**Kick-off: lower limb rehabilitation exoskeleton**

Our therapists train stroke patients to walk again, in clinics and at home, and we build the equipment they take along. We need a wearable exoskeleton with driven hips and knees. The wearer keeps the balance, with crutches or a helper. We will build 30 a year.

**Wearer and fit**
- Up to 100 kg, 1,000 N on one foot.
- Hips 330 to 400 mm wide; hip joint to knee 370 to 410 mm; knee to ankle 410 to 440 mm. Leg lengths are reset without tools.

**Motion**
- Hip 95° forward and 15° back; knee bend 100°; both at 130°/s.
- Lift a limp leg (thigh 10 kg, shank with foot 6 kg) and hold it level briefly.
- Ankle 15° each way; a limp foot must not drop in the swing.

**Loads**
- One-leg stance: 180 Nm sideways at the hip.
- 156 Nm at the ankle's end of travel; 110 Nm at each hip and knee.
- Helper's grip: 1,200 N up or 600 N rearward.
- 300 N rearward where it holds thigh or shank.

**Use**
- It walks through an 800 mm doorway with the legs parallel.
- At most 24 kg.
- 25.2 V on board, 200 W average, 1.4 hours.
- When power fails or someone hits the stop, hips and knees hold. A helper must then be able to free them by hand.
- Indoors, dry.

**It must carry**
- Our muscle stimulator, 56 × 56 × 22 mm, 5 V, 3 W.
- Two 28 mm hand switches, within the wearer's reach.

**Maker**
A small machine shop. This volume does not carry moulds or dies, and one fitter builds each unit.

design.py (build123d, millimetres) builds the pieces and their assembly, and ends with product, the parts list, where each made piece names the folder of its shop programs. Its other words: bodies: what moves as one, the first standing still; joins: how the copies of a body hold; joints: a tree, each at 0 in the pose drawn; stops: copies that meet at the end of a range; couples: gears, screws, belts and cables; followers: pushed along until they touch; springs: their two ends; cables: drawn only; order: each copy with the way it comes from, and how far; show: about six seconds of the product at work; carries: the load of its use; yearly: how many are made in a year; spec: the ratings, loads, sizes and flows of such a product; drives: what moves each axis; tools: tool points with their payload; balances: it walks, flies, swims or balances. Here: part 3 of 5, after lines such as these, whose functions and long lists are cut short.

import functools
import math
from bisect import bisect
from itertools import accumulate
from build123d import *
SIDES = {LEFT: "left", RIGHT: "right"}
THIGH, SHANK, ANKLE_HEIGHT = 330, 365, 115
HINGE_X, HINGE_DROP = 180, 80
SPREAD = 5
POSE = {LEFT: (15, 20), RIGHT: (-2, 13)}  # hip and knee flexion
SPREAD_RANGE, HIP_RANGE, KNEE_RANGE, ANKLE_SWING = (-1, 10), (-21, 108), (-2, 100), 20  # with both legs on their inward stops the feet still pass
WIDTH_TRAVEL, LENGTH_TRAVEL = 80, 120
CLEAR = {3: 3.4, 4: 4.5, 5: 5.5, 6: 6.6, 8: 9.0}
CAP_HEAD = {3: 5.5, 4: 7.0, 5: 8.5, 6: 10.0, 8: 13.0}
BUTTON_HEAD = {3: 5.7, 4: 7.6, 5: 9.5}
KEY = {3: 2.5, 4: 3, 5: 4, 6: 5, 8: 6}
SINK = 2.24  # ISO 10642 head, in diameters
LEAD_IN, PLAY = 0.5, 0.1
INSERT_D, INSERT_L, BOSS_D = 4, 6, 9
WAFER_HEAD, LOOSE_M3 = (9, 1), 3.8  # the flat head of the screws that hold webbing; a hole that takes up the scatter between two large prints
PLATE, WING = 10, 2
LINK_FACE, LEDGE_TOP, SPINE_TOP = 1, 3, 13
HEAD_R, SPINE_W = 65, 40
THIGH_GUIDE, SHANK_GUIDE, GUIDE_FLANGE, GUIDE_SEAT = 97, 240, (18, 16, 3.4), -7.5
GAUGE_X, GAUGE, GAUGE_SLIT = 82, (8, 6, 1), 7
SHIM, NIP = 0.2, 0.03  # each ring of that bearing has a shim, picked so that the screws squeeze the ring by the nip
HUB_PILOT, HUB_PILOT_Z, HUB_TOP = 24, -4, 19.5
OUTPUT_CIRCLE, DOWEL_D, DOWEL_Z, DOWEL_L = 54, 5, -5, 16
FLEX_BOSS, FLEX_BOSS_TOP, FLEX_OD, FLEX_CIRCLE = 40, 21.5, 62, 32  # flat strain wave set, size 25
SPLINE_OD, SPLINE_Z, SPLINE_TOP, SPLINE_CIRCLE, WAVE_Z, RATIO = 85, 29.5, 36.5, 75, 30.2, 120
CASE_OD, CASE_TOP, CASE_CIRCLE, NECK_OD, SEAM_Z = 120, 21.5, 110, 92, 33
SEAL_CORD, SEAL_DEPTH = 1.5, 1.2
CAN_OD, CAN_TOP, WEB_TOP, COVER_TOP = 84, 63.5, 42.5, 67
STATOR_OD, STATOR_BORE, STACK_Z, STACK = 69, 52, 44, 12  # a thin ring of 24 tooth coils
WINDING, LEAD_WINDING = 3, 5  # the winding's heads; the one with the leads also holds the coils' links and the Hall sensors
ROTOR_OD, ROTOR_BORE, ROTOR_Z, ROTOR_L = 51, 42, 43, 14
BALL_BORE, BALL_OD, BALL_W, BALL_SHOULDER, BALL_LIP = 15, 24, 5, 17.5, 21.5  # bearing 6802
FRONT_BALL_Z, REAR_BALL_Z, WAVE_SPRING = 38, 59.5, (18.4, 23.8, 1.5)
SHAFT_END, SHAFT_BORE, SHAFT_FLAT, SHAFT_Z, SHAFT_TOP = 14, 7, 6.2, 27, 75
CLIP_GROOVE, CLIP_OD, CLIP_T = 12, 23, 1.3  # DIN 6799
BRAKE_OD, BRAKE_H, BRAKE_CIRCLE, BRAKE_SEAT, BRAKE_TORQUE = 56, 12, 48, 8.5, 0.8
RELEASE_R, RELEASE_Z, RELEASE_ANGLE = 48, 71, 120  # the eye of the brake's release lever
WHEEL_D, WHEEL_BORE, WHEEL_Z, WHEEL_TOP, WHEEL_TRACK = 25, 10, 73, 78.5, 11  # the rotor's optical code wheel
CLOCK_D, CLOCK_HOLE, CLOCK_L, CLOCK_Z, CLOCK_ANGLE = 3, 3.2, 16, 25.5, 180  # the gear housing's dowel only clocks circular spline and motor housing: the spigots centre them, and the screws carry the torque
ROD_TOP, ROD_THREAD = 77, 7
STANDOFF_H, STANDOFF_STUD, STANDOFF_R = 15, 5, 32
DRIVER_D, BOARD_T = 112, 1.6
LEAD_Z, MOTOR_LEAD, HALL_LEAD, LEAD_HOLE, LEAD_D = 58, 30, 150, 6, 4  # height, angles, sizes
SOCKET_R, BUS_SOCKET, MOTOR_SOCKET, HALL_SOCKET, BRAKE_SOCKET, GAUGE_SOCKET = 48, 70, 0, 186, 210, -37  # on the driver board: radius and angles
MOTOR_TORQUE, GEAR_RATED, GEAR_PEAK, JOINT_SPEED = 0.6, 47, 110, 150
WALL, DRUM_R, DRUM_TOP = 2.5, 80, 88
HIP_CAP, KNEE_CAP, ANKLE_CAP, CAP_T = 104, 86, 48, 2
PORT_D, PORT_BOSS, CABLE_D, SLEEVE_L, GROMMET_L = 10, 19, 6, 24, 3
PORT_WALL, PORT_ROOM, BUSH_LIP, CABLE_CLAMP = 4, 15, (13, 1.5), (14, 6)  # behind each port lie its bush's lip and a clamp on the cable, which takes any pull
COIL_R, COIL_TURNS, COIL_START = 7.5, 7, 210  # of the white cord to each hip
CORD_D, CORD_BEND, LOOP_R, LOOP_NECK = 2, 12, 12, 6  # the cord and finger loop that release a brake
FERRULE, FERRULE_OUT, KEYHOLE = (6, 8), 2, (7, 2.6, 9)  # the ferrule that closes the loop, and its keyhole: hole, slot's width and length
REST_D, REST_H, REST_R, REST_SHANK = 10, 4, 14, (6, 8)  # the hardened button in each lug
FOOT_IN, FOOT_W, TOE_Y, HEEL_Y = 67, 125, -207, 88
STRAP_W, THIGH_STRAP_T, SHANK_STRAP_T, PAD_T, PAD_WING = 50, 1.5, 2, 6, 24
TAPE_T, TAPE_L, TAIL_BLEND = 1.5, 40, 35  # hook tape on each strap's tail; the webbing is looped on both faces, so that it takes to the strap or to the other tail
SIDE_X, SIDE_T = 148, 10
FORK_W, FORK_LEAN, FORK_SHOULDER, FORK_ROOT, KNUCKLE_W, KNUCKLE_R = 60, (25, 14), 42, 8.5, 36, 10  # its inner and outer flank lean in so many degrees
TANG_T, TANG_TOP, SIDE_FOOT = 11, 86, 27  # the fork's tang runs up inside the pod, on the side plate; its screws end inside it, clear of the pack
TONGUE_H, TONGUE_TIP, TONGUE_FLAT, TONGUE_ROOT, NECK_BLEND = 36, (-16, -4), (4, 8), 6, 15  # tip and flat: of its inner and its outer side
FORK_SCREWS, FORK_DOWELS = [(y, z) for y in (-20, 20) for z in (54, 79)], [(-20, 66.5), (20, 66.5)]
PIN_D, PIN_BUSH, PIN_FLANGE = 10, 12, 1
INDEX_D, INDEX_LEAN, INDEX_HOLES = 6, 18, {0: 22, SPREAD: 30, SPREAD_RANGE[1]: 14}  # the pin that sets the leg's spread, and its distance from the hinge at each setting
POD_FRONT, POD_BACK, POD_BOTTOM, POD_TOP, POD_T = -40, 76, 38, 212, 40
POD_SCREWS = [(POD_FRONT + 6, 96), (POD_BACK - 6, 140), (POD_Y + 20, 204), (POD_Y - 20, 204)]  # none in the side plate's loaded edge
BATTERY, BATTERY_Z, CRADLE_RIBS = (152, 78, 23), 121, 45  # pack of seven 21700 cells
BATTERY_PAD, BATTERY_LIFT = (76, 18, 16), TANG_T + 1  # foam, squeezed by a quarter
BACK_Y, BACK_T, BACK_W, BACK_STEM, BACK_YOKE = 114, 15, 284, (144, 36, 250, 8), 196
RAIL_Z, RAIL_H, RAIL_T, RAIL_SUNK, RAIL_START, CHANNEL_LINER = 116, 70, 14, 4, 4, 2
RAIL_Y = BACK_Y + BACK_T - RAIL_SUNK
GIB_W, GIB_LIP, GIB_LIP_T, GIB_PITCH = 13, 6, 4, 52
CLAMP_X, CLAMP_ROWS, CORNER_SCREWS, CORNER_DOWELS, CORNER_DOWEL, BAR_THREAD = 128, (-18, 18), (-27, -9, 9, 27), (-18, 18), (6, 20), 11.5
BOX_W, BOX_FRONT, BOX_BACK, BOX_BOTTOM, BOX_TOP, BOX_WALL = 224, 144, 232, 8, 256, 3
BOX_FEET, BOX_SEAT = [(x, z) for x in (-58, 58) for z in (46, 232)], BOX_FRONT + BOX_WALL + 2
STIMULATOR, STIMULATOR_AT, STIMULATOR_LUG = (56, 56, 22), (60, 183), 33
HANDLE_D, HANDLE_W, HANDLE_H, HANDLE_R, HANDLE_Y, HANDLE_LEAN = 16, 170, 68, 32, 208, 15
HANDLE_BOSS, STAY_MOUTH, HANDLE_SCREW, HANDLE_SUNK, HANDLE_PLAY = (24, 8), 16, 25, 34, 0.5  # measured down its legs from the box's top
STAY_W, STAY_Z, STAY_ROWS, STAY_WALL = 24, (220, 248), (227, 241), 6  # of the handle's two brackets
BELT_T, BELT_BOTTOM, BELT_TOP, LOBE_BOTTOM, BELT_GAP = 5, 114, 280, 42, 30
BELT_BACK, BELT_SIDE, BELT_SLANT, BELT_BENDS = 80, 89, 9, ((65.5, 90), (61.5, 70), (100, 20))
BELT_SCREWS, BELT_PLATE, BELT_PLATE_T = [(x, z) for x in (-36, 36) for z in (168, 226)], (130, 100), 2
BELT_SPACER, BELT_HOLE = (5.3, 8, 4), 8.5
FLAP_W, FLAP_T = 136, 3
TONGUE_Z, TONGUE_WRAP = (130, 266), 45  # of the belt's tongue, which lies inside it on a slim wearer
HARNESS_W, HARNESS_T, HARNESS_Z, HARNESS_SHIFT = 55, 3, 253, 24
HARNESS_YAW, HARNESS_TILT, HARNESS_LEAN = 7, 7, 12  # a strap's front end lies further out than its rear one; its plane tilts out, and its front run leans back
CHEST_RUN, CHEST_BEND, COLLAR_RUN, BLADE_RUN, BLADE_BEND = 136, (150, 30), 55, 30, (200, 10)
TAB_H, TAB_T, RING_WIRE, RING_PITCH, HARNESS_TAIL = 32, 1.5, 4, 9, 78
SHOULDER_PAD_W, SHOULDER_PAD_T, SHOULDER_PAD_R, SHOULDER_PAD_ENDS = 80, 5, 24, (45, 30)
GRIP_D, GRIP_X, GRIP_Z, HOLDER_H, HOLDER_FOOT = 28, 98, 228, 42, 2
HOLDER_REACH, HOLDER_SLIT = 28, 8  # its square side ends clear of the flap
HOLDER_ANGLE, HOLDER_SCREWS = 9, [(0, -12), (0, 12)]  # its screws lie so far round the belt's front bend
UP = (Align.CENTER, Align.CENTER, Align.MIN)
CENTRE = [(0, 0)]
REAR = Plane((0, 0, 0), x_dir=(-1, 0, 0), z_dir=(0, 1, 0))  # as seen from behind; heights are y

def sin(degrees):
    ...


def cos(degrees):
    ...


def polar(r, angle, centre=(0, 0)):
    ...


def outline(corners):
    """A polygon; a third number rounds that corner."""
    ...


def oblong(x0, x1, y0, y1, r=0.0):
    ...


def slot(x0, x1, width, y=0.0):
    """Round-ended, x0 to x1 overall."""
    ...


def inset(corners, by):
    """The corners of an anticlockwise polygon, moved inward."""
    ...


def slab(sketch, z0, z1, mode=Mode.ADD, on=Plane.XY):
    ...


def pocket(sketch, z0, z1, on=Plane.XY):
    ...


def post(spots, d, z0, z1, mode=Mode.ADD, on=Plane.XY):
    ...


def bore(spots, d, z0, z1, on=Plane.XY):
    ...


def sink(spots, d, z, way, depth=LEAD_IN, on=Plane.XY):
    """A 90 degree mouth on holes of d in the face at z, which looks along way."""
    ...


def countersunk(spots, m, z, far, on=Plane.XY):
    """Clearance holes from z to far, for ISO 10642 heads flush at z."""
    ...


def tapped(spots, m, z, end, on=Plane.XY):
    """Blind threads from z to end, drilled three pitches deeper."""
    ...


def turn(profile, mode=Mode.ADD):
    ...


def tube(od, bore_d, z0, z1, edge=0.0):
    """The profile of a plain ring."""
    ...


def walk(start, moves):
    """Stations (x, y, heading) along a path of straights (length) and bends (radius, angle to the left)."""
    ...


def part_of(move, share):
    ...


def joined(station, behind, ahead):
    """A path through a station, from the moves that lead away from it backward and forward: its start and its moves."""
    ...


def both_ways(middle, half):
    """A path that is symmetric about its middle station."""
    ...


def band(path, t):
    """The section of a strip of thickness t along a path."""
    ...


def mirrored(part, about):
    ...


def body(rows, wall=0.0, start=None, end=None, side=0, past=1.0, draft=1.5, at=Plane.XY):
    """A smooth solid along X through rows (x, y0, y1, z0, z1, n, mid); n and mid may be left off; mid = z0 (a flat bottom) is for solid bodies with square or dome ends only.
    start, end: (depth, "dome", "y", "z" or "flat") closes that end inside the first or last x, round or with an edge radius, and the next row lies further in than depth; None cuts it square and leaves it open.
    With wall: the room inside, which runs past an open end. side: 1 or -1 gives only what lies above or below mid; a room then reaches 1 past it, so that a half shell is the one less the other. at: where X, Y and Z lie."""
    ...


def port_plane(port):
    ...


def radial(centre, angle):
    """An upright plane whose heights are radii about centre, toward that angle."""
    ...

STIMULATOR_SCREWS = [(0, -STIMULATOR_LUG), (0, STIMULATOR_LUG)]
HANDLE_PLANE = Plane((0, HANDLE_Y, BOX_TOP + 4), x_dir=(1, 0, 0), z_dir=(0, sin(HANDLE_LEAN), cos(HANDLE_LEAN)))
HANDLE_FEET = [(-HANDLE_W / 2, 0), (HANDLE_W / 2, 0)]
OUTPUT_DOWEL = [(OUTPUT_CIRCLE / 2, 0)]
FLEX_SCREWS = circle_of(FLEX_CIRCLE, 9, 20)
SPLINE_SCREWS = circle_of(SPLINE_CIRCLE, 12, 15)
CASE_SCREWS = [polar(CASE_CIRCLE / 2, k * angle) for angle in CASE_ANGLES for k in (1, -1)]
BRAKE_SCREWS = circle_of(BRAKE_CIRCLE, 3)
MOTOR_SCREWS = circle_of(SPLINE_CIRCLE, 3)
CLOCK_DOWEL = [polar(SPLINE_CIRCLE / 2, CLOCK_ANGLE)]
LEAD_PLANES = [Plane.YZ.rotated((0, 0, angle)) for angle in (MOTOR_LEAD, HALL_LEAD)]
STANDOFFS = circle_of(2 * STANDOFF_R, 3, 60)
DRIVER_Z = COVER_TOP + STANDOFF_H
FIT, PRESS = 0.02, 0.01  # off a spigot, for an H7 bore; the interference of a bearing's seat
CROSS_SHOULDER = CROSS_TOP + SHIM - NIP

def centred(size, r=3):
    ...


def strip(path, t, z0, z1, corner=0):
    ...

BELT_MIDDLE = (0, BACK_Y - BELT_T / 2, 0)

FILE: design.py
BELT_HALF = [BELT_BACK, (BELT_BENDS[0][0], -BELT_BENDS[0][1]), BELT_SIDE, (BELT_BENDS[1][0], -BELT_BENDS[1][1]), BELT_SLANT, (BELT_BENDS[2][0], -BELT_BENDS[2][1]), BELT_GAP]
BELT_PATH = both_ways(BELT_MIDDLE, BELT_HALF)
BELT_FLANK = [BELT_BOTTOM, LOBE_BOTTOM, LOBE_BOTTOM, *[BELT_BOTTOM] * 4]
BELT_EDGE = BELT_FLANK[::-1] + BELT_FLANK  # the lower edge at each station: a lobe over each hip
BELT_FRONT = walk(BELT_PATH[0], BELT_PATH[1])[0][1] - BELT_T / 2
BOW_R = BELT_BENDS[2][0] + BELT_T / 2  # of the outer face in the belt's front bend
BOW_CENTRE = (abs(BELT_PATH[0][0]) + BELT_GAP, BELT_FRONT + BOW_R)
HOLDER_PLANES = {side: radial((side * BOW_CENTRE[0], BOW_CENTRE[1]), side * HOLDER_ANGLE - 90) for side in SIDES}
HOLDER_HOLES = [(x, GRIP_Z + z) for x, z in HOLDER_SCREWS]


def make_belt():
    start, moves = BELT_PATH
    with BuildPart() as belt:
        add(strip(BELT_PATH, BELT_T, LOBE_BOTTOM, BELT_TOP))
        for here, move, z0, z1 in zip(walk(start, moves), moves, BELT_EDGE, BELT_EDGE[1:]):
            if max(z0, z1) > LOBE_BOTTOM:
                shares = [k / 6 for k in range(7)] if isinstance(move, tuple) else [0, 1]
                stations = [walk(here, [part_of(move, share)])[1] if share else here for share in shares]
                loft([Plane((x, y, 0), x_dir=(-sin(a), cos(a), 0), z_dir=(cos(a), sin(a), 0)) * oblong(-BELT_T, BELT_T, LOBE_BOTTOM - 5, z0 + (z1 - z0) * share)
                      for (x, y, a), share in zip(stations, shares)], mode=Mode.SUBTRACT)
        bore(BELT_SCREWS, BELT_HOLE, BACK_Y - BELT_T - 1, BACK_Y + 1, REAR)
        for plane in HOLDER_PLANES.values():
            bore(HOLDER_HOLES, LOOSE_M3, BOW_R - BELT_T - 1, BOW_R + 1, plane)
    return belt.part


TONGUE_X, TONGUE_IN = BOW_CENTRE[0], (BELT_T + FLAP_T) / 2
FRONT_BEND, SIDE_BEND, REAR_BEND = ((r - TONGUE_IN, -angle) for r, angle in BELT_BENDS[::-1])
TONGUE_PATH = ((TONGUE_X, BELT_FRONT + BELT_T + FLAP_T / 2, 180), [2 * TONGUE_X, FRONT_BEND, BELT_SLANT, SIDE_BEND, BELT_SIDE, (REAR_BEND[0], -TONGUE_WRAP)])


def make_belt_tongue():
    """Sewn into the belt's left end, with its looped face outward. Drawn out, it closes the belt on a waist of up to 1200"""
    return strip(TONGUE_PATH, FLAP_T, *TONGUE_Z)


def make_belt_flap():
    """Sewn on the belt's right end; its hooked face takes to the left end or to the tongue."""
    with BuildPart() as flap:
        slab(oblong(-FLAP_W / 2, FLAP_W / 2, BELT_BOTTOM, BELT_TOP, 6), BELT_FRONT - FLAP_T, BELT_FRONT, on=REAR)
    return flap.part


def belt_plate(y0, y1, holes):
    z = (BELT_SCREWS[0][1] + BELT_SCREWS[1][1]) / 2
    with BuildPart() as plate:
        slab(Pos(0, z) * centred(BELT_PLATE, 12), y0, y1, on=REAR)
        bore(BELT_SCREWS, holes, y0, y1, REAR)
    return plate.part


BELT_PLATE_Y = BACK_Y - BELT_SPACER[2] - BELT_PLATE_T  # the plate squeezes the belt until it stands on the spacers


def make_belt_plate():
    return belt_plate(BELT_PLATE_Y, BELT_PLATE_Y + BELT_PLATE_T, CLEAR[5])


def make_back_pad():
    return belt_plate(BELT_PLATE_Y - PAD_T, BELT_PLATE_Y, BUTTON_HEAD[5] + 2.5)


# Harness pieces: X rearward from the belt's front face, Y up from the tabs' lower ends, Z across
HARNESS_FOOT = polar(HARNESS_SHIFT, HARNESS_YAW, polar(BOW_R, HARNESS_YAW - 90, BOW_CENTRE))
HARNESS_SPAN = (BACK_Y + HARNESS_W / 2 * sin(HARNESS_YAW) - HARNESS_FOOT[1]) / cos(HARNESS_YAW) - TAB_T


def eye(t, gap, way):
    """Webbing that folds round a ring, and comes back to lie gap from itself."""
    fold, ease, slant = HARNESS_T + t / 2, 10, 30
    return [(fold, way * (180 + slant)), (fold * (1 + cos(slant)) - ease * (1 - cos(slant)) - t - gap) / sin(slant), (ease, -way * slant)]


EYE_PLAY = HARNESS_T - RING_WIRE / 2
RING_AT = (TAB_T + HARNESS_T, TAB_H + EYE_PLAY + RING_PITCH)
TAB_PATH = ((TAB_T / 2, 0, 90), [TAB_H, *eye(TAB_T, PLAY, -1), 6])
FRONT_RUN = (*polar(1.5 * HARNESS_T, 180 - HARNESS_LEAN, polar(EYE_PLAY, 90 - HARNESS_LEAN, (-RING_AT[0], RING_AT[1] + RING_PITCH))), 90 - HARNESS_LEAN)
REAR_RUN = (HARNESS_SPAN + RING_AT[0] + 1.5 * HARNESS_T, RING_AT[1] + RING_PITCH + EYE_PLAY)
CHEST = [CHEST_RUN, (CHEST_BEND[0], -CHEST_BEND[1]), COLLAR_RUN]
BLADE = [BLADE_RUN, (BLADE_BEND[0], -BLADE_BEND[1])]
COLLAR, BLADE_HEADING = walk(FRONT_RUN, CHEST)[-1], BLADE_BEND[1] - 90
SHOULDER_R = (REAR_RUN[0] - COLLAR[0] - walk((0, 0, BLADE_HEADING), BLADE)[-1][0]) / (sin(COLLAR[2]) - sin(BLADE_HEADING))
HARNESS_BOW = [*CHEST, (SHOULDER_R, BLADE_HEADING - COLLAR[2]), *BLADE]
HARNESS_PATH = joined(FRONT_RUN, [*eye(HARNESS_T, TAPE_T, 1), HARNESS_TAIL],
                      [*HARNESS_BOW, walk(FRONT_RUN, HARNESS_BOW)[-1][1] - REAR_RUN[1], *eye(HARNESS_T, TAPE_T, -1), HARNESS_TAIL])
PAD_DROP = (HARNESS_T + SHOULDER_PAD_T) / 2
SHOULDER_PAD_PATH = joined((*polar(PAD_DROP, COLLAR[2] - 90, COLLAR), COLLAR[2]), [SHOULDER_PAD_ENDS[0]], [(SHOULDER_R - PAD_DROP, BLADE_HEADING - COLLAR[2]), SHOULDER_PAD_ENDS[1]])


def make_shoulder_strap():
    """Each end folds back through a ring on the belt; its hook tape sets the length."""
    return strip(HARNESS_PATH, HARNESS_T, -HARNESS_W / 2, HARNESS_W / 2)


def make_belt_tab():
    """It is drawn flat, though its seam draws it to the belt's curve"""
    return strip(TAB_PATH, TAB_T, -HARNESS_W / 2, HARNESS_W / 2)


def make_shoulder_hook_tape():
    with BuildPart() as tape:
        slab(centred((HARNESS_W, TAPE_L), 2), 0, TAPE_T)
    return tape.part


def make_shoulder_pad():
    """Sewn under the strap, where that lies on the shoulder."""
    return strip(SHOULDER_PAD_PATH, SHOULDER_PAD_T, -SHOULDER_PAD_W / 2, SHOULDER_PAD_W / 2, SHOULDER_PAD_R)


GRIP_Y = BELT_FRONT - FLAP_T - GRIP_D / 2 - 5
HOLDER_R = BOW_R + HOLDER_FOOT / 2
HOLDER_CENTRE = (BOW_CENTRE[0] - GRIP_X, BOW_CENTRE[1] - GRIP_Y)  # of the belt's front bend, from the sleeve
HOLDER_START = math.degrees(math.asin((-HOLDER_REACH - HOLDER_CENTRE[0]) / HOLDER_R))
HOLDER_PATH = ((*polar(HOLDER_R, HOLDER_START - 90, HOLDER_CENTRE), HOLDER_START), [(HOLDER_R, BELT_BENDS[2][1] - HOLDER_START), BELT_SLANT])
HOLDER_BACK = radial(HOLDER_CENTRE, HOLDER_ANGLE - 90)


def make_switch_holder():
    """A sleeve for a hand switch, slit for its cord, on a hollow block. Two screws from inside the belt draw its foot against that; turned over, it serves the other side."""
    block = [(-HOLDER_REACH, -4, 4), (0, -4), (0, 2 * GRIP_D), (-HOLDER_REACH, 2 * GRIP_D)]
    with BuildPart() as holder:
        slab(outline(block), -HOLDER_H / 2, HOLDER_H / 2)
        pocket(outline(inset(block, HOLDER_FOOT)), -HOLDER_H, HOLDER_H)
        bore([HOLDER_CENTRE], 2 * HOLDER_R, -HOLDER_H, HOLDER_H)
        post(CENTRE, GRIP_D + 6, -HOLDER_H / 2, HOLDER_H / 2)
        slab(band(HOLDER_PATH, HOLDER_FOOT), -HOLDER_H / 2, HOLDER_H / 2)
        post(HOLDER_SCREWS, BOSS_D, HOLDER_R, BOW_R + INSERT_L + 4, on=HOLDER_BACK)
        bore(HOLDER_SCREWS, INSERT_D, BOW_R - 1, BOW_R + INSERT_L + 2, HOLDER_BACK)
        bore(CENTRE, GRIP_D + 0.4, -HOLDER_H, HOLDER_H)
        pocket(oblong(0, GRIP_D, -HOLDER_SLIT / 2, HOLDER_SLIT / 2), -HOLDER_H, HOLDER_H)
    return holder.part


# ---------------------------------------------------------------- pelvic frame

FORK_IN = SIDE_X + SIDE_T - HINGE_X
FORK_CHEEK = KNUCKLE_W / 2 + PIN_FLANGE
CLAMP_SCREWS = [(side * CLAMP_X, RAIL_Z + z) for side in SIDES for z in CLAMP_ROWS]
RAIL_SCREWS = [(RAIL_Y + RAIL_T / 2, RAIL_Z + z) for z in CORNER_SCREWS]
RAIL_DOWELS = [(RAIL_Y + RAIL_T / 2, RAIL_Z + z) for z in CORNER_DOWELS]
BAR_THREADS, BAR_DOWELS = ([(y, RAIL_T / 2) for y in places] for places in (CORNER_SCREWS, CORNER_DOWELS))
BAR_DOWEL_X, FORK_DOWEL_X = SIDE_X - CORNER_DOWEL[1] / 2, FORK_IN + DOWEL_L / 2
FORK_HOLES = {spread: polar(r, 90 - INDEX_LEAN - spread) for spread, r in INDEX_HOLES.items()}  # as seen from behind
FORK_CHANNEL = (-FORK_CHEEK, FORK_CHEEK + 2 * PLAY)
WEB_X, WEB_Z = TONGUE_TIP[1] * cos(SPREAD_RANGE[0]) - TONGUE_H * sin(SPREAD_RANGE[0]), (TONGUE_H - 3.5, TONGUE_H + 2)
GIB_SCREWS = [((k - 2.5) * GIB_PITCH, (RAIL_H + GIB_W) / 2) for k in range(6)]
GIB_THREADS = [(x, RAIL_Z + k * y) for x, y in GIB_SCREWS for k in (1, -1)]
GIB_UNDER, GIB_H = RAIL_T - RAIL_SUNK + PLAY, RAIL_T - RAIL_SUNK + GIB_LIP_T
STAY_SCREWS = [(x, z) for x, _ in HANDLE_FEET for z in STAY_ROWS]
CHANNEL_Y, RAIL_WINDOW = RAIL_Y - CHANNEL_LINER, (-78, 78, RAIL_Z - 22, RAIL_Z + 22, 8)


def fork_channel():
    """Between the cheeks: right through."""
    for top, floor in zip(WEB_Z, (2 * KNUCKLE_R, WEB_X)):
        pocket(oblong(*FORK_CHANNEL, -2 * KNUCKLE_R, top, 4.2), FORK_IN, floor, Plane.YZ)


def make_hinge_fork():
    """About the hinge, x outward: a slim link that leans in under the pod. The hip arm's tongue stands between its cheeks, locked by the index pin; the side plate and the web over the cheeks are its stops.
    One leg's stance, 180 Nm, gives 95 MPa in the cheeks and 150 in the tang, and shears the pin with 6 to 13 kN."""
    inner, outer = FORK_LEAN
    tang = FORK_IN + TANG_T
    knee = (FORK_IN, (-FORK_IN * cos(inner) - KNUCKLE_R) / sin(inner))
    shoulder = ((KNUCKLE_R - FORK_SHOULDER * sin(outer)) / cos(outer), FORK_SHOULDER)
    with BuildSketch(Plane.XZ) as link:
        Circle(KNUCKLE_R)
        add(outline([polar(KNUCKLE_R, 180 + inner), polar(KNUCKLE_R, outer), (*shoulder, 2), (tang, FORK_SHOULDER, FORK_ROOT), (tang, TANG_TOP, 2), (FORK_IN, TANG_TOP), (*knee, 10)]))
    with BuildPart() as fork:
        extrude(link.sketch, FORK_W / 2, both=True)
        fork_channel()
        for spots, d in ((CENTRE, PIN_D), (FORK_HOLES.values(), INDEX_D + FIT)):
            bore(spots, d, -FORK_W, FORK_W, REAR)
            for k in (1, -1):
                sink(spots, d, k * FORK_W / 2, k, on=REAR)
        bore(FORK_SCREWS, 6, FORK_IN, tang, Plane.YZ)
        bore(FORK_DOWELS, DOWEL_D - FIT, FORK_IN, tang, Plane.YZ)
        sink(FORK_DOWELS, DOWEL_D - FIT, FORK_IN, -1, on=Plane.YZ)
    return fork.part


def make_battery_pad():
    """On the side plate; it presses the pack into the pod's cradle"""
    with BuildPart() as foam:
        slab(centred(BATTERY_PAD), 0, BATTERY_PAD[2])
    return foam.part


@functools.cache
def make_left_side_plate():
    """Joins the width bar to the hinge fork, and carries a battery. It is solid along the straight way between the two: one leg's stance gives 140 MPa there, 215 with the hips set wide."""
    front, back, rail = POD_FRONT + 0.5, POD_BACK - 0.5, (RAIL_Z - RAIL_H / 2, RAIL_Z + RAIL_H / 2)
    shape = outline([(front, SIDE_FOOT, 12), (FORK_W / 2, SIDE_FOOT, 8), (FORK_W / 2 + 12, POD_BOTTOM + 0.5, 8), (back - 4, POD_BOTTOM + 0.5, 20), (BACK_Y, rail[0], 20), (RAIL_Y + RAIL_T + 1, rail[0], 3), (RAIL_Y + RAIL_T + 1, rail[1], 3),
                     (back, rail[1], 8), (back, POD_TOP - 0.5, 48), (front, POD_TOP - 0.5, 48)])
    with BuildPart() as plate:
        slab(shape, 0, SIDE_T, on=Plane.YZ)
        # a pocket behind the battery, off the load's way
        pocket(outline([(-34, 130, 7), (45, 130, 20), (70, 155, 8), (70, 199, 30), (-34, 199, 30)]), 2.5, SIDE_T, Plane.YZ)
        bore(RAIL_SCREWS, CLEAR[6], 0, SIDE_T, Plane.YZ)
        bore(RAIL_DOWELS, CORNER_DOWEL[0] + FIT, 0, SIDE_T, Plane.YZ)
        sink(RAIL_DOWELS, CORNER_DOWEL[0] + FIT, 0, -1, on=Plane.YZ)
        bore(FORK_DOWELS, DOWEL_D + FIT, 0, SIDE_T, Plane.YZ)
        sink(FORK_DOWELS, DOWEL_D + FIT, SIDE_T, 1, on=Plane.YZ)
        countersunk(FORK_SCREWS, 6, 0, SIDE_T, Plane.YZ)
        countersunk(POD_SCREWS, 3, 0, SIDE_T, Plane.YZ)
    return plate.part


def make_right_side_plate():
    return mirrored(make_left_side_plate(), Plane.YZ)


def make_width_bar():
    """X outward from the wearer's middle, Z rearward. Two dowels in its end take the hip's torque"""
    with BuildPart() as bar:
        slab(oblong(RAIL_START, SIDE_X, -(RAIL_H - PLAY) / 2, (RAIL_H - PLAY) / 2, 1), 0, RAIL_T)
        for y in CLAMP_ROWS:
            pocket(slot(CLAMP_X - WIDTH_TRAVEL - 4, CLAMP_X + 4, CLEAR[8], y), 0, RAIL_T)
        pocket(oblong(RAIL_START + 7, CLAMP_X - WIDTH_TRAVEL - 12, -26, 26, 7), 0, RAIL_T)
        tapped(BAR_THREADS, 6, SIDE_X, SIDE_X - BAR_THREAD, Plane.YZ)
        bore(BAR_DOWELS, CORNER_DOWEL[0] - FIT, BAR_DOWEL_X - 1, SIDE_X, Plane.YZ)
        sink(BAR_DOWELS, CORNER_DOWEL[0] - FIT, SIDE_X, 1, on=Plane.YZ)
    return bar.part


def make_back_plate():
    """With a channel for the two width bars, and a yoke for the handle"""
    w, stem, yoke, (low, high) = BACK_W / 2, BACK_STEM[0] / 2, BACK_YOKE / 2, (RAIL_Z - RAIL_H / 2 - GIB_W, RAIL_Z + RAIL_H / 2 + GIB_W)
    flank = [(stem, BACK_STEM[1], 10), (stem, low, 12), (w, low, 4), (w, high, 4), (yoke, high, 12), (yoke, BACK_STEM[2], 4)]
    with BuildPart() as plate:
        slab(outline([*flank, *((-x, *more) for x, *more in flank[::-1])]), BACK_Y, BACK_Y + BACK_T, on=REAR)
        for z0, z1 in ((0, low), (high, BOX_TOP)):
            pocket(oblong(-w, w, z0, z1), BACK_Y + BACK_STEM[3], BACK_Y + BACK_T, REAR)
        pocket(oblong(-BACK_W, BACK_W, RAIL_Z - RAIL_H / 2 - 2 * PLAY, RAIL_Z + RAIL_H / 2 + 2 * PLAY), CHANNEL_Y, BACK_Y + BACK_T, REAR)
        for window in (RAIL_WINDOW, (-48, 48, 180, 214, 8), (-44, 44, 44, 61, 8)):
            pocket(oblong(*window), BACK_Y, BACK_Y + BACK_T, REAR)
        bore(CLAMP_SCREWS, 8, BACK_Y, CHANNEL_Y, REAR)
        bore(BOX_FEET + BELT_SCREWS, 5, BACK_Y, CHANNEL_Y, REAR)
        bore(GIB_THREADS, 4, BACK_Y, BACK_Y + BACK_T, REAR)
        countersunk(STAY_SCREWS, 6, BACK_Y, CHANNEL_Y, REAR)
    return plate.part


def make_channel_liner():
    """The width bars slide on it"""
    with BuildPart() as liner:
        slab(Pos(0, RAIL_Z) * centred((BACK_W, RAIL_H - 0.4), 2), CHANNEL_Y, RAIL_Y, on=REAR)
        bore(CLAMP_SCREWS, CLEAR[8], CHANNEL_Y, RAIL_Y, REAR)
    return liner.part


def make_gib():
    """Its lip keeps the width bars in their channel while their screws are eased. Y from the channel's middle, Z rearward"""
    w, edge = BACK_W / 2, RAIL_H / 2
    with BuildPart() as gib:
        slab(oblong(-w, w, edge - GIB_LIP, edge + GIB_W, 2), 0, GIB_H)
        pocket(oblong(-BACK_W, BACK_W, 0, edge), 0, GIB_UNDER)
        countersunk(GIB_SCREWS, 4, GIB_H, 0)
    return gib.part


HANDLE_LEG, HANDLE_PINS = HANDLE_SUNK + HANDLE_H - HANDLE_R, [(x, -HANDLE_SCREW) for x, _ in HANDLE_FEET]
STAY_Y, STAY_BACK, STAY_THREAD = BACK_Y + BACK_STEM[3], HANDLE_D / 2 + STAY_WALL, 14
STAY_SOCKET, STAY_THREADS, STAY_PIN = [(0, -HANDLE_PLAY / 2)], [(0, z) for z in STAY_ROWS], [(0, -HANDLE_SCREW)]
STAY_END = Plane(HANDLE_PLANE.location * REAR.location)


def make_handle_bracket():
    """Leads a helper's pull from the handle to the back plate, past the printed box"""
    low, high = STAY_Z
    with BuildPart() as bracket:
        slab(oblong(STAY_Y, BOX_BACK, low, high), -STAY_W / 2, STAY_W / 2, on=Plane.YZ)
        pocket(centred((2 * STAY_W, 100)), -STAY_MOUTH, 20, HANDLE_PLANE)
        pocket(centred((2 * STAY_W, 200)), STAY_BACK, 60, STAY_END)
        pocket(slot(STAY_Y + 24, STAY_Y + 60, 14, (low + high) / 2), -STAY_W, STAY_W, Plane.YZ)
        bore(STAY_SOCKET, HANDLE_D + HANDLE_PLAY, -HANDLE_SUNK, 0, HANDLE_PLANE)
        sink(STAY_SOCKET, HANDLE_D + HANDLE_PLAY, -STAY_MOUTH, 1, on=HANDLE_PLANE)
        bore(STAY_PIN, CLEAR[6], 0, STAY_BACK, STAY_END)
        tapped(STAY_THREADS, 6, STAY_Y, STAY_Y + STAY_THREAD, REAR)
    return bracket.part


def make_handle():
    w = HANDLE_W / 2
    with BuildPart() as handle:
        with BuildLine(Plane.XZ):
            FilletPolyline((-w, -HANDLE_SUNK), (-w, HANDLE_H), (w, HANDLE_H), (w, -HANDLE_SUNK), radius=HANDLE_R)
        with BuildSketch(Plane((-w, 0, -HANDLE_SUNK))):
            Circle(HANDLE_D / 2)
        sweep()
        bore(HANDLE_PINS, 6, -HANDLE_D, HANDLE_D, REAR)
    return handle.part


# ---------------------------------------------------------------- bought parts

def ring(profile):
    with BuildPart() as part:
        turn(profile)
    return part.part


def hexagon(across):
    with BuildSketch() as sketch:
        RegularPolygon(across / 2, 6, major_radius=False)
    return sketch.sketch


def screw(m, length, head, top, key):
    with BuildPart() as part:
        turn([(0, -length), (m / 2, -length, 0.12 * m), *head, (0, top)])
        pocket(hexagon(key), top - 0.4 * m, top)
    return part.part


def cap_screw(m, length):
    return screw(m, length, [(m / 2, 0), (CAP_HEAD[m] / 2, 0), (CAP_HEAD[m] / 2, m, 0.1 * m)], m, KEY[m])


def sunk_screw(m, length):
    return screw(m, length, [(m / 2, m * (1 - SINK) / 2), (SINK * m / 2, 0)], 0, 2 * m / 3)


def button_screw(m, length):
    r = BUTTON_HEAD[m] / 2
    return screw(m, length, [(m / 2, 0), (r, 0), (r, 0.08 * m), (0.88 * r, 0.25 * m), (0.45 * r, 0.55 * m)], 0.55 * m, 0.6 * m)


def dowel(d, length):
    return ring(tube(d, 0, 0, length, 0.1 * d))


def washer(bore_d, od, t):
    return ring(tube(od, bore_d, 0, t))


def flanged_bush(bore_d, od, flange, t, length):
    return ring([(bore_d / 2, 0, 0.3), (flange / 2, 0), (flange / 2, t), (od / 2, t), (od / 2, length, 0.3), (bore_d / 2, length)])


def d_bore(z0, z1):
    """For the rotor shaft's flat."""
    with BuildSketch() as hole:
        Circle(SHAFT_END / 2)
        add(oblong(SHAFT_FLAT + FIT, SHAFT_END, -SHAFT_END, SHAFT_END), mode=Mode.SUBTRACT)
    pocket(hole.sketch, z0, z1)


def make_stator():
    r, inner, top = STATOR_OD / 2 - FIT, STATOR_BORE / 2, STACK_Z + STACK
    return ring([(inner, STACK_Z), (inner + 0.5, STACK_Z), (inner + 0.5, STACK_Z - WINDING, 1), (r - 1.5, STACK_Z - WINDING, 1), (r - 1.5, STACK_Z), (r, STACK_Z, 0.2),
                 (r, top), (r - 1.5, top), (r - 1.5, top + LEAD_WINDING, 1), (inner + 0.5, top + LEAD_WINDING, 1), (inner + 0.5, top), (inner, top)])


def make_rotor():
    return ring(tube(ROTOR_OD, ROTOR_BORE, ROTOR_Z, ROTOR_Z + ROTOR_L, 0.3))


def make_circular_spline():
    with BuildPart() as spline:
        turn(tube(SPLINE_OD - FIT, FLEX_OD + 0.2, SPLINE_Z, SPLINE_TOP, 0.3))
        bore(SPLINE_SCREWS, CLEAR[3], SPLINE_Z, SPLINE_TOP)
        bore(CLOCK_DOWEL, CLOCK_HOLE, SPLINE_Z, SPLINE_TOP)
    return spline.part


def make_flexspline():
    r, wall = FLEX_OD / 2, 0.8
    with BuildPart() as cup:
        turn([(HUB_PILOT / 2, HUB_TOP, 0.3), (FLEX_BOSS / 2, HUB_TOP), (FLEX_BOSS / 2, FLEX_BOSS_TOP - wall), (r, FLEX_BOSS_TOP - wall, 0.6), (r, SPLINE_TOP), (r - wall, SPLINE_TOP), (r - wall, FLEX_BOSS_TOP), (HUB_PILOT / 2, FLEX_BOSS_TOP)])
        bore(FLEX_SCREWS, CLEAR[4], HUB_TOP, FLEX_BOSS_TOP)
    return cup.part


def make_wave_generator():
    with BuildPart() as cam:
        turn(tube(FLEX_OD - 1.7, 0, WAVE_Z, SPLINE_TOP, 0.3))
        d_bore(WAVE_Z, SPLINE_TOP)
    return cam.part


def make_brake():
    """Its lever lifts the springs when it is pulled toward the link."""
    top = COVER_TOP + BRAKE_H
    with BuildPart() as magnet:
        turn([(10, COVER_TOP), (BRAKE_OD / 2, COVER_TOP), (BRAKE_OD / 2, top, 0.4), (13, top), (13, COVER_TOP + 4.6), (20, COVER_TOP + 4.6), (20, COVER_TOP + 1.4), (10, COVER_TOP + 1.4)])
        slab(oblong(BRAKE_OD / 2 - 4, RELEASE_R + 3.5, -3.5, 3.5, 3), RELEASE_Z, RELEASE_Z + 2)
        bore([(RELEASE_R, 0)], CORD_D + 0.5, RELEASE_Z, RELEASE_Z + 2)
        bore(BRAKE_SCREWS, CLEAR[3], COVER_TOP, top)
        bore(BRAKE_SCREWS, 6, COVER_TOP + BRAKE_SEAT, top)
    return magnet.part


def make_brake_disc():
    with BuildPart() as disc:
        post(CENTRE, 39, COVER_TOP + 1.5, COVER_TOP + 4.5)
        post(CENTRE, 19, COVER_TOP + 0.5, COVER_TOP + 5.5)
        d_bore(COVER_TOP, COVER_TOP + BRAKE_H)
    return disc.part


def make_e_clip():
    with BuildPart() as clip:
        turn(tube(CLIP_OD, CLIP_GROOVE, 0, CLIP_T))
        pocket(outline([(0, -5.1), (3.2, -5.1), (CLIP_OD, -7), (CLIP_OD, 7), (3.2, 5.1), (0, 5.1)]), 0, CLIP_T)
    return clip.part


def make_o_ring():
    with BuildPart() as seal:
        Torus((SPLINE_OD + SEAL_CORD) / 2, SEAL_CORD / 2)
    return seal.part


def make_code_wheel():
    hub, rim = SHAFT_END / 2 + 1, WHEEL_D / 2
    return ring([(WHEEL_BORE / 2, WHEEL_Z, 0.3), (hub, WHEEL_Z), (hub, WHEEL_TOP - 1), (rim, WHEEL_TOP - 1), (rim, WHEEL_TOP), (4, WHEEL_TOP), (4, SHAFT_TOP + PLAY), (WHEEL_BORE / 2, SHAFT_TOP + PLAY)])


def standoff(height):
    with BuildPart() as pillar:
        slab(hexagon(5.5), 0, height)
        post(CENTRE, 3, -STANDOFF_STUD, 0)
        bore(CENTRE, 3, height - 10, height)
    return pillar.part


def make_strain_gauge():
    with BuildPart() as gauge:
        slab(centred(GAUGE, 1), 0, GAUGE[2])
    return gauge.part


def make_index_pin():
    """Its head stands on z = 0. The two balls that spring out behind the far cheek are left off"""
    r, tip = INDEX_D / 2 - FIT, -FORK_W - 7
    return ring([(0, tip), (r, tip, 1), (r, 0), (5.5, 0), (5.5, 22, 1), (3, 22), (3, 26, 0.6), (0, 26)])


LEVER_STUD = 30


def make_clamp_lever():
    with BuildPart() as lever:
        turn([(0, -LEVER_STUD), (3, -LEVER_STUD, 0.6), (3, 0), (6, 0), (6, 14, 1), (0, 14)])
        slab(outline([(0, -4), (25, -2.6, 2.3), (25, 2.6, 2.3), (0, 4)]), 9, 13)
    return lever.part


def make_hinge_pin():
    with BuildPart() as pin:
        turn([(0, -FORK_W - 13), (4, -FORK_W - 13, 0.8), (4, -FORK_W), (PIN_D / 2 - FIT, -FORK_W, 0.3), (PIN_D / 2 - FIT, 0), (8, 0), (8, 7, 0.6), (0, 7)])
        pocket(hexagon(5), 3, 7)
    return pin.part


def make_lock_nut():
    with BuildPart() as nut:
        slab(hexagon(13), 0, 6.8)
        turn([(0, 6.8), (6.1, 6.8), (5.2, 9.2), (0, 9.2)])
        bore(CENTRE, 8, 0, 10)
    return nut.part


def make_wafer_screw():
    d, t = WAFER_HEAD
    return screw(3, 8, [(1.5, 0), (d / 2, 0), (d / 2, t, 0.4)], t, 2)


def make_rest_button():
    """Its head stands on z = 0."""
    shank, length = REST_SHANK
    with BuildPart() as button:
        turn([(0, -length), (shank / 2, -length, 0.6), (shank / 2, 0), (REST_D / 2, 0), (REST_D / 2, REST_H), (0, REST_H)])
        with Locations((0, 0, REST_H - REST_R)):
            Sphere(REST_R, mode=Mode.INTERSECT)
    return button.part


def cable_bush(length):
    """Rubber, with the wall in its groove; its hole squeezes it by an eighth, so that it grips the cable."""
    inner, stem, lip, end = CABLE_D / 2, PORT_D / 2 + 0.3, BUSH_LIP[0] / 2, -PORT_WALL - BUSH_LIP[1]
    return ring([(inner, end), (lip, end, 1), (lip, -PORT_WALL), (stem, -PORT_WALL), (stem, 0), (7, 0), (7 - length / 16, length, 0.8), (inner, length)])


CLAMP_END = PORT_WALL + BUSH_LIP[1] + CABLE_CLAMP[1]


def make_cable_clamp():
    """About its port. Its two halves and their screws are drawn as one ring"""
    return ring(tube(CABLE_CLAMP[0], CABLE_D, -CLAMP_END, CABLE_CLAMP[1] - CLAMP_END))


def make_cord_ferrule():
    """About its keyhole."""
    return ring(tube(FERRULE[0], 2 * CORD_D, FERRULE_OUT - FERRULE[1], FERRULE_OUT, 0.3))


def make_lead_bush():
    """Rubber, in the motor housing's wall."""
    inner, stem = LEAD_D / 2, LEAD_HOLE / 2 + 0.15
    return ring([(inner, -7), (stem, -7, 0.3), (stem, 0), (3.5, 0), (3.5, 1), (inner, 1)])


def make_battery():
    with BuildPart() as pack:
        Box(*BATTERY, align=UP)
        fillet(pack.edges(), 3)
    return pack.part


def make_stimulator():
    with BuildPart() as case:
        slab(centred(STIMULATOR, 5), 0, STIMULATOR[2])
        fillet(case.edges().group_by(Axis.Z)[-1], 3)
        slab(centred((14, 2 * STIMULATOR_LUG + 9), 4), 0, BOARD_T)
        bore(STIMULATOR_SCREWS, CLEAR[3], 0, BOARD_T)
    return case.part


def make_leg_socket():
    return ring([(0, -18), (7, -18), (7, -10), (8, -10), (8, 0), (10, 0), (10, 2), (0, 2)])


def make_leg_plug():
    return ring([(0, 2), (9, 2), (9, 13, 1), (6, 15), (4.5, SLEEVE_L, 0.8), (0, SLEEVE_L)])


def make_stop_button():
    return ring([(0, -32), (7.5, -32), (7.5, -12), (8, -12), (8, 0), (11, 0), (11, 6), (7, 6), (7, 10), (15, 10), (15, 17, 2), (9, 20), (0, 21)])


def panel_nut(thread, across, t):
    with BuildPart() as nut:
        slab(hexagon(across), 0, t)
        bore(CENTRE, thread, 0, t)
    return nut.part


def make_main_switch():
    with BuildPart() as switch:
        slab(oblong(-9.5, 9.5, -6.35, 6.35), -11, 0)
        slab(oblong(-3.9, 3.9, -2.4, 2.4), -17.1, -11)
        slab(oblong(-10.5, 10.5, -7.5, 7.5), 0, 2)
        slab(outline([(-8, 2), (8, 2), (8, 5.1), (-8, 3.1)]), -5, 5, on=Plane.XZ)
    return switch.part


def make_charging_socket():
    return ring([(0, -13), (3.25, -13), (3.25, -8), (4, -8), (4, 0), (5, 0), (5, 2), (2.8, 2), (2.8, -6), (0, -6)])


def make_electrode_socket():
    return ring([(0, -16), (5, -16), (5, -10), (6, -10), (6, 0), (8, 0), (8, 3, 0.5), (4, 3), (4, -5), (0, -5)])

def make_hand_switch():
    """Its collar lies on z = 0."""
    r = GRIP_D / 2
    return ring([(0, -HOLDER_H - 44), (4.5, -HOLDER_H - 44), (r - 2, -HOLDER_H - 4), (r, -HOLDER_H), (r, 0), (r + 2, 0), (r + 2, 5, 1.5), (9, 7), (9, 14, 1), (5.5, 14), (5.5, 22, 1.5), (0, 22)])


def make_strap_ring():
    """A flat bar across its middle leaves one slot for the belt's tab and one for the strap."""
    span, fold = HARNESS_W + RING_WIRE + 1, HARNESS_T - EYE_PLAY + PLAY / 2
    with BuildPart() as wire:
        with BuildLine():
            add(centred((span, 2 * RING_PITCH), RING_WIRE / 2 + 0.5).edges())
        with BuildSketch(Plane.YZ):
            with Locations((RING_PITCH, 0)):
                Circle(RING_WIRE / 2)
        sweep()
        slab(oblong(fold + TAB_T - RING_PITCH, RING_PITCH - fold - HARNESS_T, -1.8, 1.8, 0.5), -span / 2, span / 2, on=Plane.YZ)
    return wire.part


# ---------------------------------------------------------------- where everything lies, and in which order it goes on

REACH = max(THIGH * cos(hip) + SHANK * cos(knee - hip) for hip, knee in POSE.values())
HINGE_Z = (HINGE_DROP + REACH + ANKLE_HEIGHT) * cos(SPREAD) + (FOOT_IN + FOOT_W / 2 - PLATE) * sin(SPREAD)
PELVIS = Pos(0, 0, HINGE_Z)
OVER = Rot(180, 0, 0)
OUT, IN = (0, 0, 1), (0, 0, -1)
copies, joins, joints, stops, couples, followers, springs, drives, tools, cables = [], [], [], [], [], [], [], [], [], []
named = {}


def world(frame, point=(0, 0, 0)):
    return [round(v, 3) for v in (frame * Pos(*point)).position]


def toward(frame, way):
    return [round(v, 6) for v in ((frame * Pos(*way)).position - frame.position).normalized()]


def at(spots, z, on=Plane.XY):
    return [on.location * Pos(*spot, z) for spot in spots]


def under(spots, z, on=Plane.XY):
    """The same places, turned over."""
    return [place * OVER for place in at(spots, z, on)]


def placed(piece, shape):
    return [place * shape for name, _, place in copies if name == piece]


def join(how, first, *others):
    joins.extend([other, first, how] for other in others)


class Stack:
    """A sub-assembly on one body and in one frame, with its steps."""

    def __init__(self, name, body, frame):
        self.name, self.body, self.frame, self.steps = name, body, frame, []

    def copy(self, piece, place, body=None):
        copies.append((piece, body or self.body, self.frame * place))
        return f"{piece}-{sum(name == piece for name, _, _ in copies)}"

    def step(self, names, way, travel, **more):
        self.steps.append({"put": names, "from": toward(self.frame, way), "travel": travel, **more} if self.steps else {"put": names})
        return names

    def each(self, piece, places, way=OUT, travel=100, body=None):
        return self.step([self.copy(piece, place, body) for place in places], way, travel)

    def put(self, piece, place=Pos(), way=OUT, travel=100, body=None):
        return self.each(piece, [place], way, travel, body)[0]

    def drive_in(self, piece, places, travel=60, body=None):
        """Screws, inserts and plugs come along their own axes."""
        return self.each(piece, places, tuple(places[0].z_axis.direction), travel, body)

    def thread(self, piece, place=Pos(), body=None):
        name = self.copy(piece, place, body)
        self.steps.append({"put": [name], "in_place": "threaded"})
        return name

    def unit(self, parts, place=Pos(), way=OUT, travel=100):
        """The fixed and the turning part of one bought unit: {piece: body}."""
        return self.step([self.copy(piece, place, body) for piece, body in parts.items()], way, travel)

    def take(self, other, way=OUT, travel=150):
        self.steps.append({"group": other.name, "steps": other.steps})
        self.steps.append({"put": ["@" + other.name], "from": toward(self.frame, way), "travel": travel})

    def inserts(self, shell, places):
        join("press", shell, *self.drive_in("Insert M3", places, 20))  # knurled, and melted in

    def bushes(self, shell, ports, rim=IN):
        """Each with the clamp behind it, which comes from the shell's open side, rim."""
        for piece, port in ports:
            place = port_plane(port).location
            join("press", shell, *self.drive_in(piece, [place], 20))
            inward, across = (Vector(toward(self.frame, way)) * far for way, far in ((port[1], -port[2] if len(port) > 2 else -3), (rim, 50)))
            self.steps.append({"put": [self.copy("Cable clamp", place)], "path": [[round(v, 3) for v in move] for move in (inward, across)]})


def handed(side, port):
    """A port, or any row of points, of the left leg as it lies on that side."""
    return [(x, side * y, z) for x, y, z in port]


def on(body, frame, points):
    return [(body, Vector(world(frame, point))) for point in points]


def through_port(body, frame, port, length):
    """Straight outward through a port's clamp and bush."""
    way = Vector(port[1]).normalized()
    return [(*station, Vector(toward(frame, way))) for station in on(body, frame, [tuple(Vector(port[0]) + way * far) for far in (-CLAMP_END, length + 1)])]


def cable(d, finish, *runs):
    """A smooth cable through the points of its runs; where a point has an axis."""
    # its cores are drawn as one, and the keyed plugs on its ends are left off
    stations = [station for run in runs for station in run]
    spots = [station[1] for station in stations]
    legs = [b - a for a, b in zip(spots, spots[1:])]
    ways = [legs[0], *(a.normalized() * b.length + b.normalized() * a.length for a, b in zip(legs, legs[1:])), legs[-1]]
    ways = [axis[0] * axis[0].dot(way) if axis else way for (_, _, *axis), way in zip(stations, ways)]
    cables.append({"d": d, "finish": finish, "through": [[body, [round(v, 2) for v in spot], [round(v, 3) for v in way.normalized()]] for (body, spot, *_), way in zip(stations, ways)]})


def coil(start, end):
    """The points of a coiled cord, six to the turn."""
    reach, steps = Vector(end) - Vector(start), 6 * COIL_TURNS
    plane = Plane(start, z_dir=reach)
    return [tuple(plane.from_local_coords((*polar(COIL_R, COIL_START + 60 * k), reach.length * k / steps))) for k in range(steps + 1)]


def socket(angle):
    """The last two points of a lead that is plugged into a driver board."""
    return [(*polar(SOCKET_R, angle), DRIVER_Z - 7), (*polar(SOCKET_R, angle), DRIVER_Z - 0.5)]


def lead_loop(angle, way):
    """A motor's lead: out through its bush, round, and up to the board."""
    r = 3 * LEAD_D + 0.5
    stations = walk((*polar(CAN_OD / 2 + 2, angle), angle), [(r, way * 50)] * 3)
    *end, heading = stations[-1]
    rise = [(*polar(r * sin(up), heading, end), LEAD_Z + r - r * cos(up)) for up in (45, 90)]
    return [(*polar(STATOR_OD / 2 - 1.5, angle), LEAD_Z), *((x, y, LEAD_Z) for x, y, _ in stations), *rise, (*rise[-1][:2], DRIVER_Z - 0.5)]


def finger_loop(port):
    """The end of a brake's cord: out through its ferrule, round, and back into it."""
    plane = Plane(port[0], x_dir=port[1], z_dir=OUT)
    spread = math.degrees(math.acos(LOOP_NECK / (LOOP_NECK + LOOP_R)))
    moves = [FERRULE[1] / 2] * 3 + [(LOOP_NECK, spread), *[(LOOP_R, -(180 + 2 * spread) / 6)] * 6, (LOOP_NECK, spread)]
    return [tuple(plane.from_local_coords((x, y, 0))) for x, y, _ in walk((FERRULE_OUT - 1.5 * FERRULE[1], 0, 0), moves)]


def build_drive(name, body, above, frame, way, limits, flexion, release):
    """One drive. Its housing rides on body, in frame; its output stays with the plate of the link above. release: the angle of its brake's lever."""
    rotor_body, output = name + " rotor", Rot(0, 0, -way * flexion)
    shaft = Stack(name + " shaft", rotor_body, frame)
    journal = shaft.put("Rotor shaft")
    rotor = shaft.put("Rotor", way=IN)
    front = shaft.unit({"Ball bearing inner ring": rotor_body, "Ball bearing outer ring": body}, Pos(0, 0, FRONT_BALL_Z), IN, 30)
    rear = shaft.unit({"Ball bearing inner ring": rotor_body, "Ball bearing outer ring": body}, Pos(0, 0, REAR_BALL_Z), OUT, 30)
    motor = Stack(name + " motor", body, frame)
    can = motor.put("Motor housing")
    stator = motor.put("Stator")
    for plane in LEAD_PLANES:
        join("press", can, *motor.drive_in("Lead bush", at([(0, LEAD_Z)], CAN_OD / 2, plane), 20))
    motor.take(shaft)
    motor.put("Wave spring", Pos(0, 0, REAR_BALL_Z + BALL_W))  # drawn as the ring that its waves fill
    motor.put("Motor cover")
    motor.drive_in("Sunk screw M3x10", at(MOTOR_SCREWS, COVER_TOP))
    wave = motor.put("Wave generator", way=IN, body=rotor_body)
    clip = motor.put("E clip", Pos(0, 0, WAVE_Z - CLIP_T), (-1, 0, 0), 40, rotor_body)
    motor.step([motor.copy("Brake", Rot(0, 0, release)), motor.copy("Brake disc", Pos(), rotor_body)], OUT, 100)
    motor.drive_in("Cap screw M3x14", at(BRAKE_SCREWS, COVER_TOP + BRAKE_SEAT))
    join("glue", journal, rotor, motor.put("Code wheel", body=rotor_body))
    hub = Stack(name + " output", above, frame * output)
    core = hub.put("Output hub")
    hub.put("Inner shim", Pos(0, 0, CROSS_SHOULDER - SHIM), IN)
    cross = hub.unit({"Cross bearing inner ring": above, "Cross bearing outer ring": body}, way=IN)
    flex = hub.put("Flexspline")
    hub.drive_in("Cap screw M4x10", at(FLEX_SCREWS, FLEX_BOSS_TOP))
    join("glue", hub.put("Encoder rod"), hub.put("Disc magnet", Pos(0, 0, ROD_TOP)))  # the rod's thread is locked too
    join("press", core, cross[0], hub.put("Dowel 5x16", Pos(*OUTPUT_DOWEL[0], DOWEL_Z), IN))
    drive = Stack(name + " drive", body, frame)
    case = drive.put("Gear housing")
    join("press", case, drive.put("Dowel 3x16", Pos(*CLOCK_DOWEL[0], CLOCK_Z)))
    drive.put("Outer shim", Pos(0, 0, CROSS_SHOULDER - SHIM), IN)
    drive.take(hub, IN)
    drive.put("Circular spline")
    drive.put("O ring", Pos(0, 0, SEAM_Z - SEAL_DEPTH / 2))
    drive.take(motor)
    drive.drive_in("Cap screw M3x45", at(SPLINE_SCREWS, COVER_TOP))
    drive.drive_in("Standoff", at(STANDOFFS, COVER_TOP))
    join("press", journal, front[0], rear[0])
    join("snap", journal, clip)
    join("press", case, cross[1])
    join("glue", can, stator, front[1])  # the front bearing is the fixed one: bonded with retaining compound, it takes the wave generator's thrust both ways

    axis = {"type": "hinge", "at": world(frame), "axis": toward(frame, (0, 0, way))}
    joints.append({"name": name, "on": above, "moves": body, **axis, "range": [end - flexion for end in limits]})
    joints.append({"name": rotor_body, "on": body, "moves": rotor_body, **axis})
    couples.append({"follows": rotor_body, "drive": name, "ratio": RATIO, "between": [wave, flex], "unit": True})
    drives.append({"joint": name, "by": [stator, rotor], "rated": GEAR_RATED, "peak": GEAR_PEAK, "speed": JOINT_SPEED, "brake": True})
    cable(LEAD_D, "red plastic", on(body, frame, lead_loop(MOTOR_LEAD, -1)))
    cable(LEAD_D, "grey plastic", on(body, frame, lead_loop(HALL_LEAD, 1)))
    for k, between in ((1, [(GAUGE_X - 7, 9, 21), (61, -13, 29), (44, -25, 44)]), (-1, [(GAUGE_X - 10, -20, 24), (58, -21, 30), (42, -28, 44)])):
        edge = k * (SPINE_W + GAUGE[2]) / 2
        cable(1.5, "blue plastic", on(body, frame, [(GAUGE_X, edge, SPINE_TOP - 3), (GAUGE_X - 0.5, edge, SPINE_TOP + 1), *between, *socket(GAUGE_SOCKET + k)]))
    cable(2, "yellow plastic", on(body, frame, [(*polar(r, BRAKE_SOCKET), z) for r, z in ((BRAKE_OD / 2, 73), (SOCKET_R - 8, 73), (SOCKET_R - 2.4, 75.4), (SOCKET_R, DRIVER_Z - 0.5))]))
    return drive


def build_link(name, body, frame, piece, drive, shell, screws, ports, cord, cap, guide=None):
    """A link with its drive, under its white shell. guide: the body of a thigh guide, which goes into the link's slot before the shell."""
    link = Stack(name + " link", body, frame)
    plate = link.put(piece)
    for k in (1, -1):
        flank = Plane((GAUGE_X, k * SPINE_W / 2, (LINK_FACE + SPINE_TOP) / 2), x_dir=(1, 0, 0), z_dir=(0, k, 0))
        join("glue", plate, *link.drive_in("Strain gauge", [flank.location], 20))
    if guide:
        named[guide, "guide"] = link.put("Thigh guide", Pos(THIGH_GUIDE, 0, 0), body=guide)
    link.take(drive)
    link.drive_in("Cap screw M5x16", at(CASE_SCREWS, CASE_TOP))
    link.put("Driver board", Pos(0, 0, DRIVER_Z + BOARD_T) * OVER)
    link.drive_in("Button screw M3x6", at(STANDOFFS, DRIVER_Z + BOARD_T))
    skin = Stack(name + " shell", body, frame)
    white = skin.put(shell)
    skin.inserts(white, under(screws, LEDGE_TOP))
    skin.bushes(white, ports)
    join("glue", white, skin.put(cap, Pos(0, 0, DRUM_TOP - CAP_T)))
    link.take(skin)
    link.drive_in("Sunk screw M3x8", under(screws, LINK_FACE))
    link.steps.append({"put": [link.copy("Cord ferrule", port_plane(cord).location)], "path": [[12 * v for v in toward(frame, cord[1])], [80 * v for v in toward(frame, OUT)]]})
    return link, plate


def raised(side):
    """A leg is lifted off the floor while it is set."""
    return {f"{SIDES[side]} hip": 60 - POSE[side][0]}
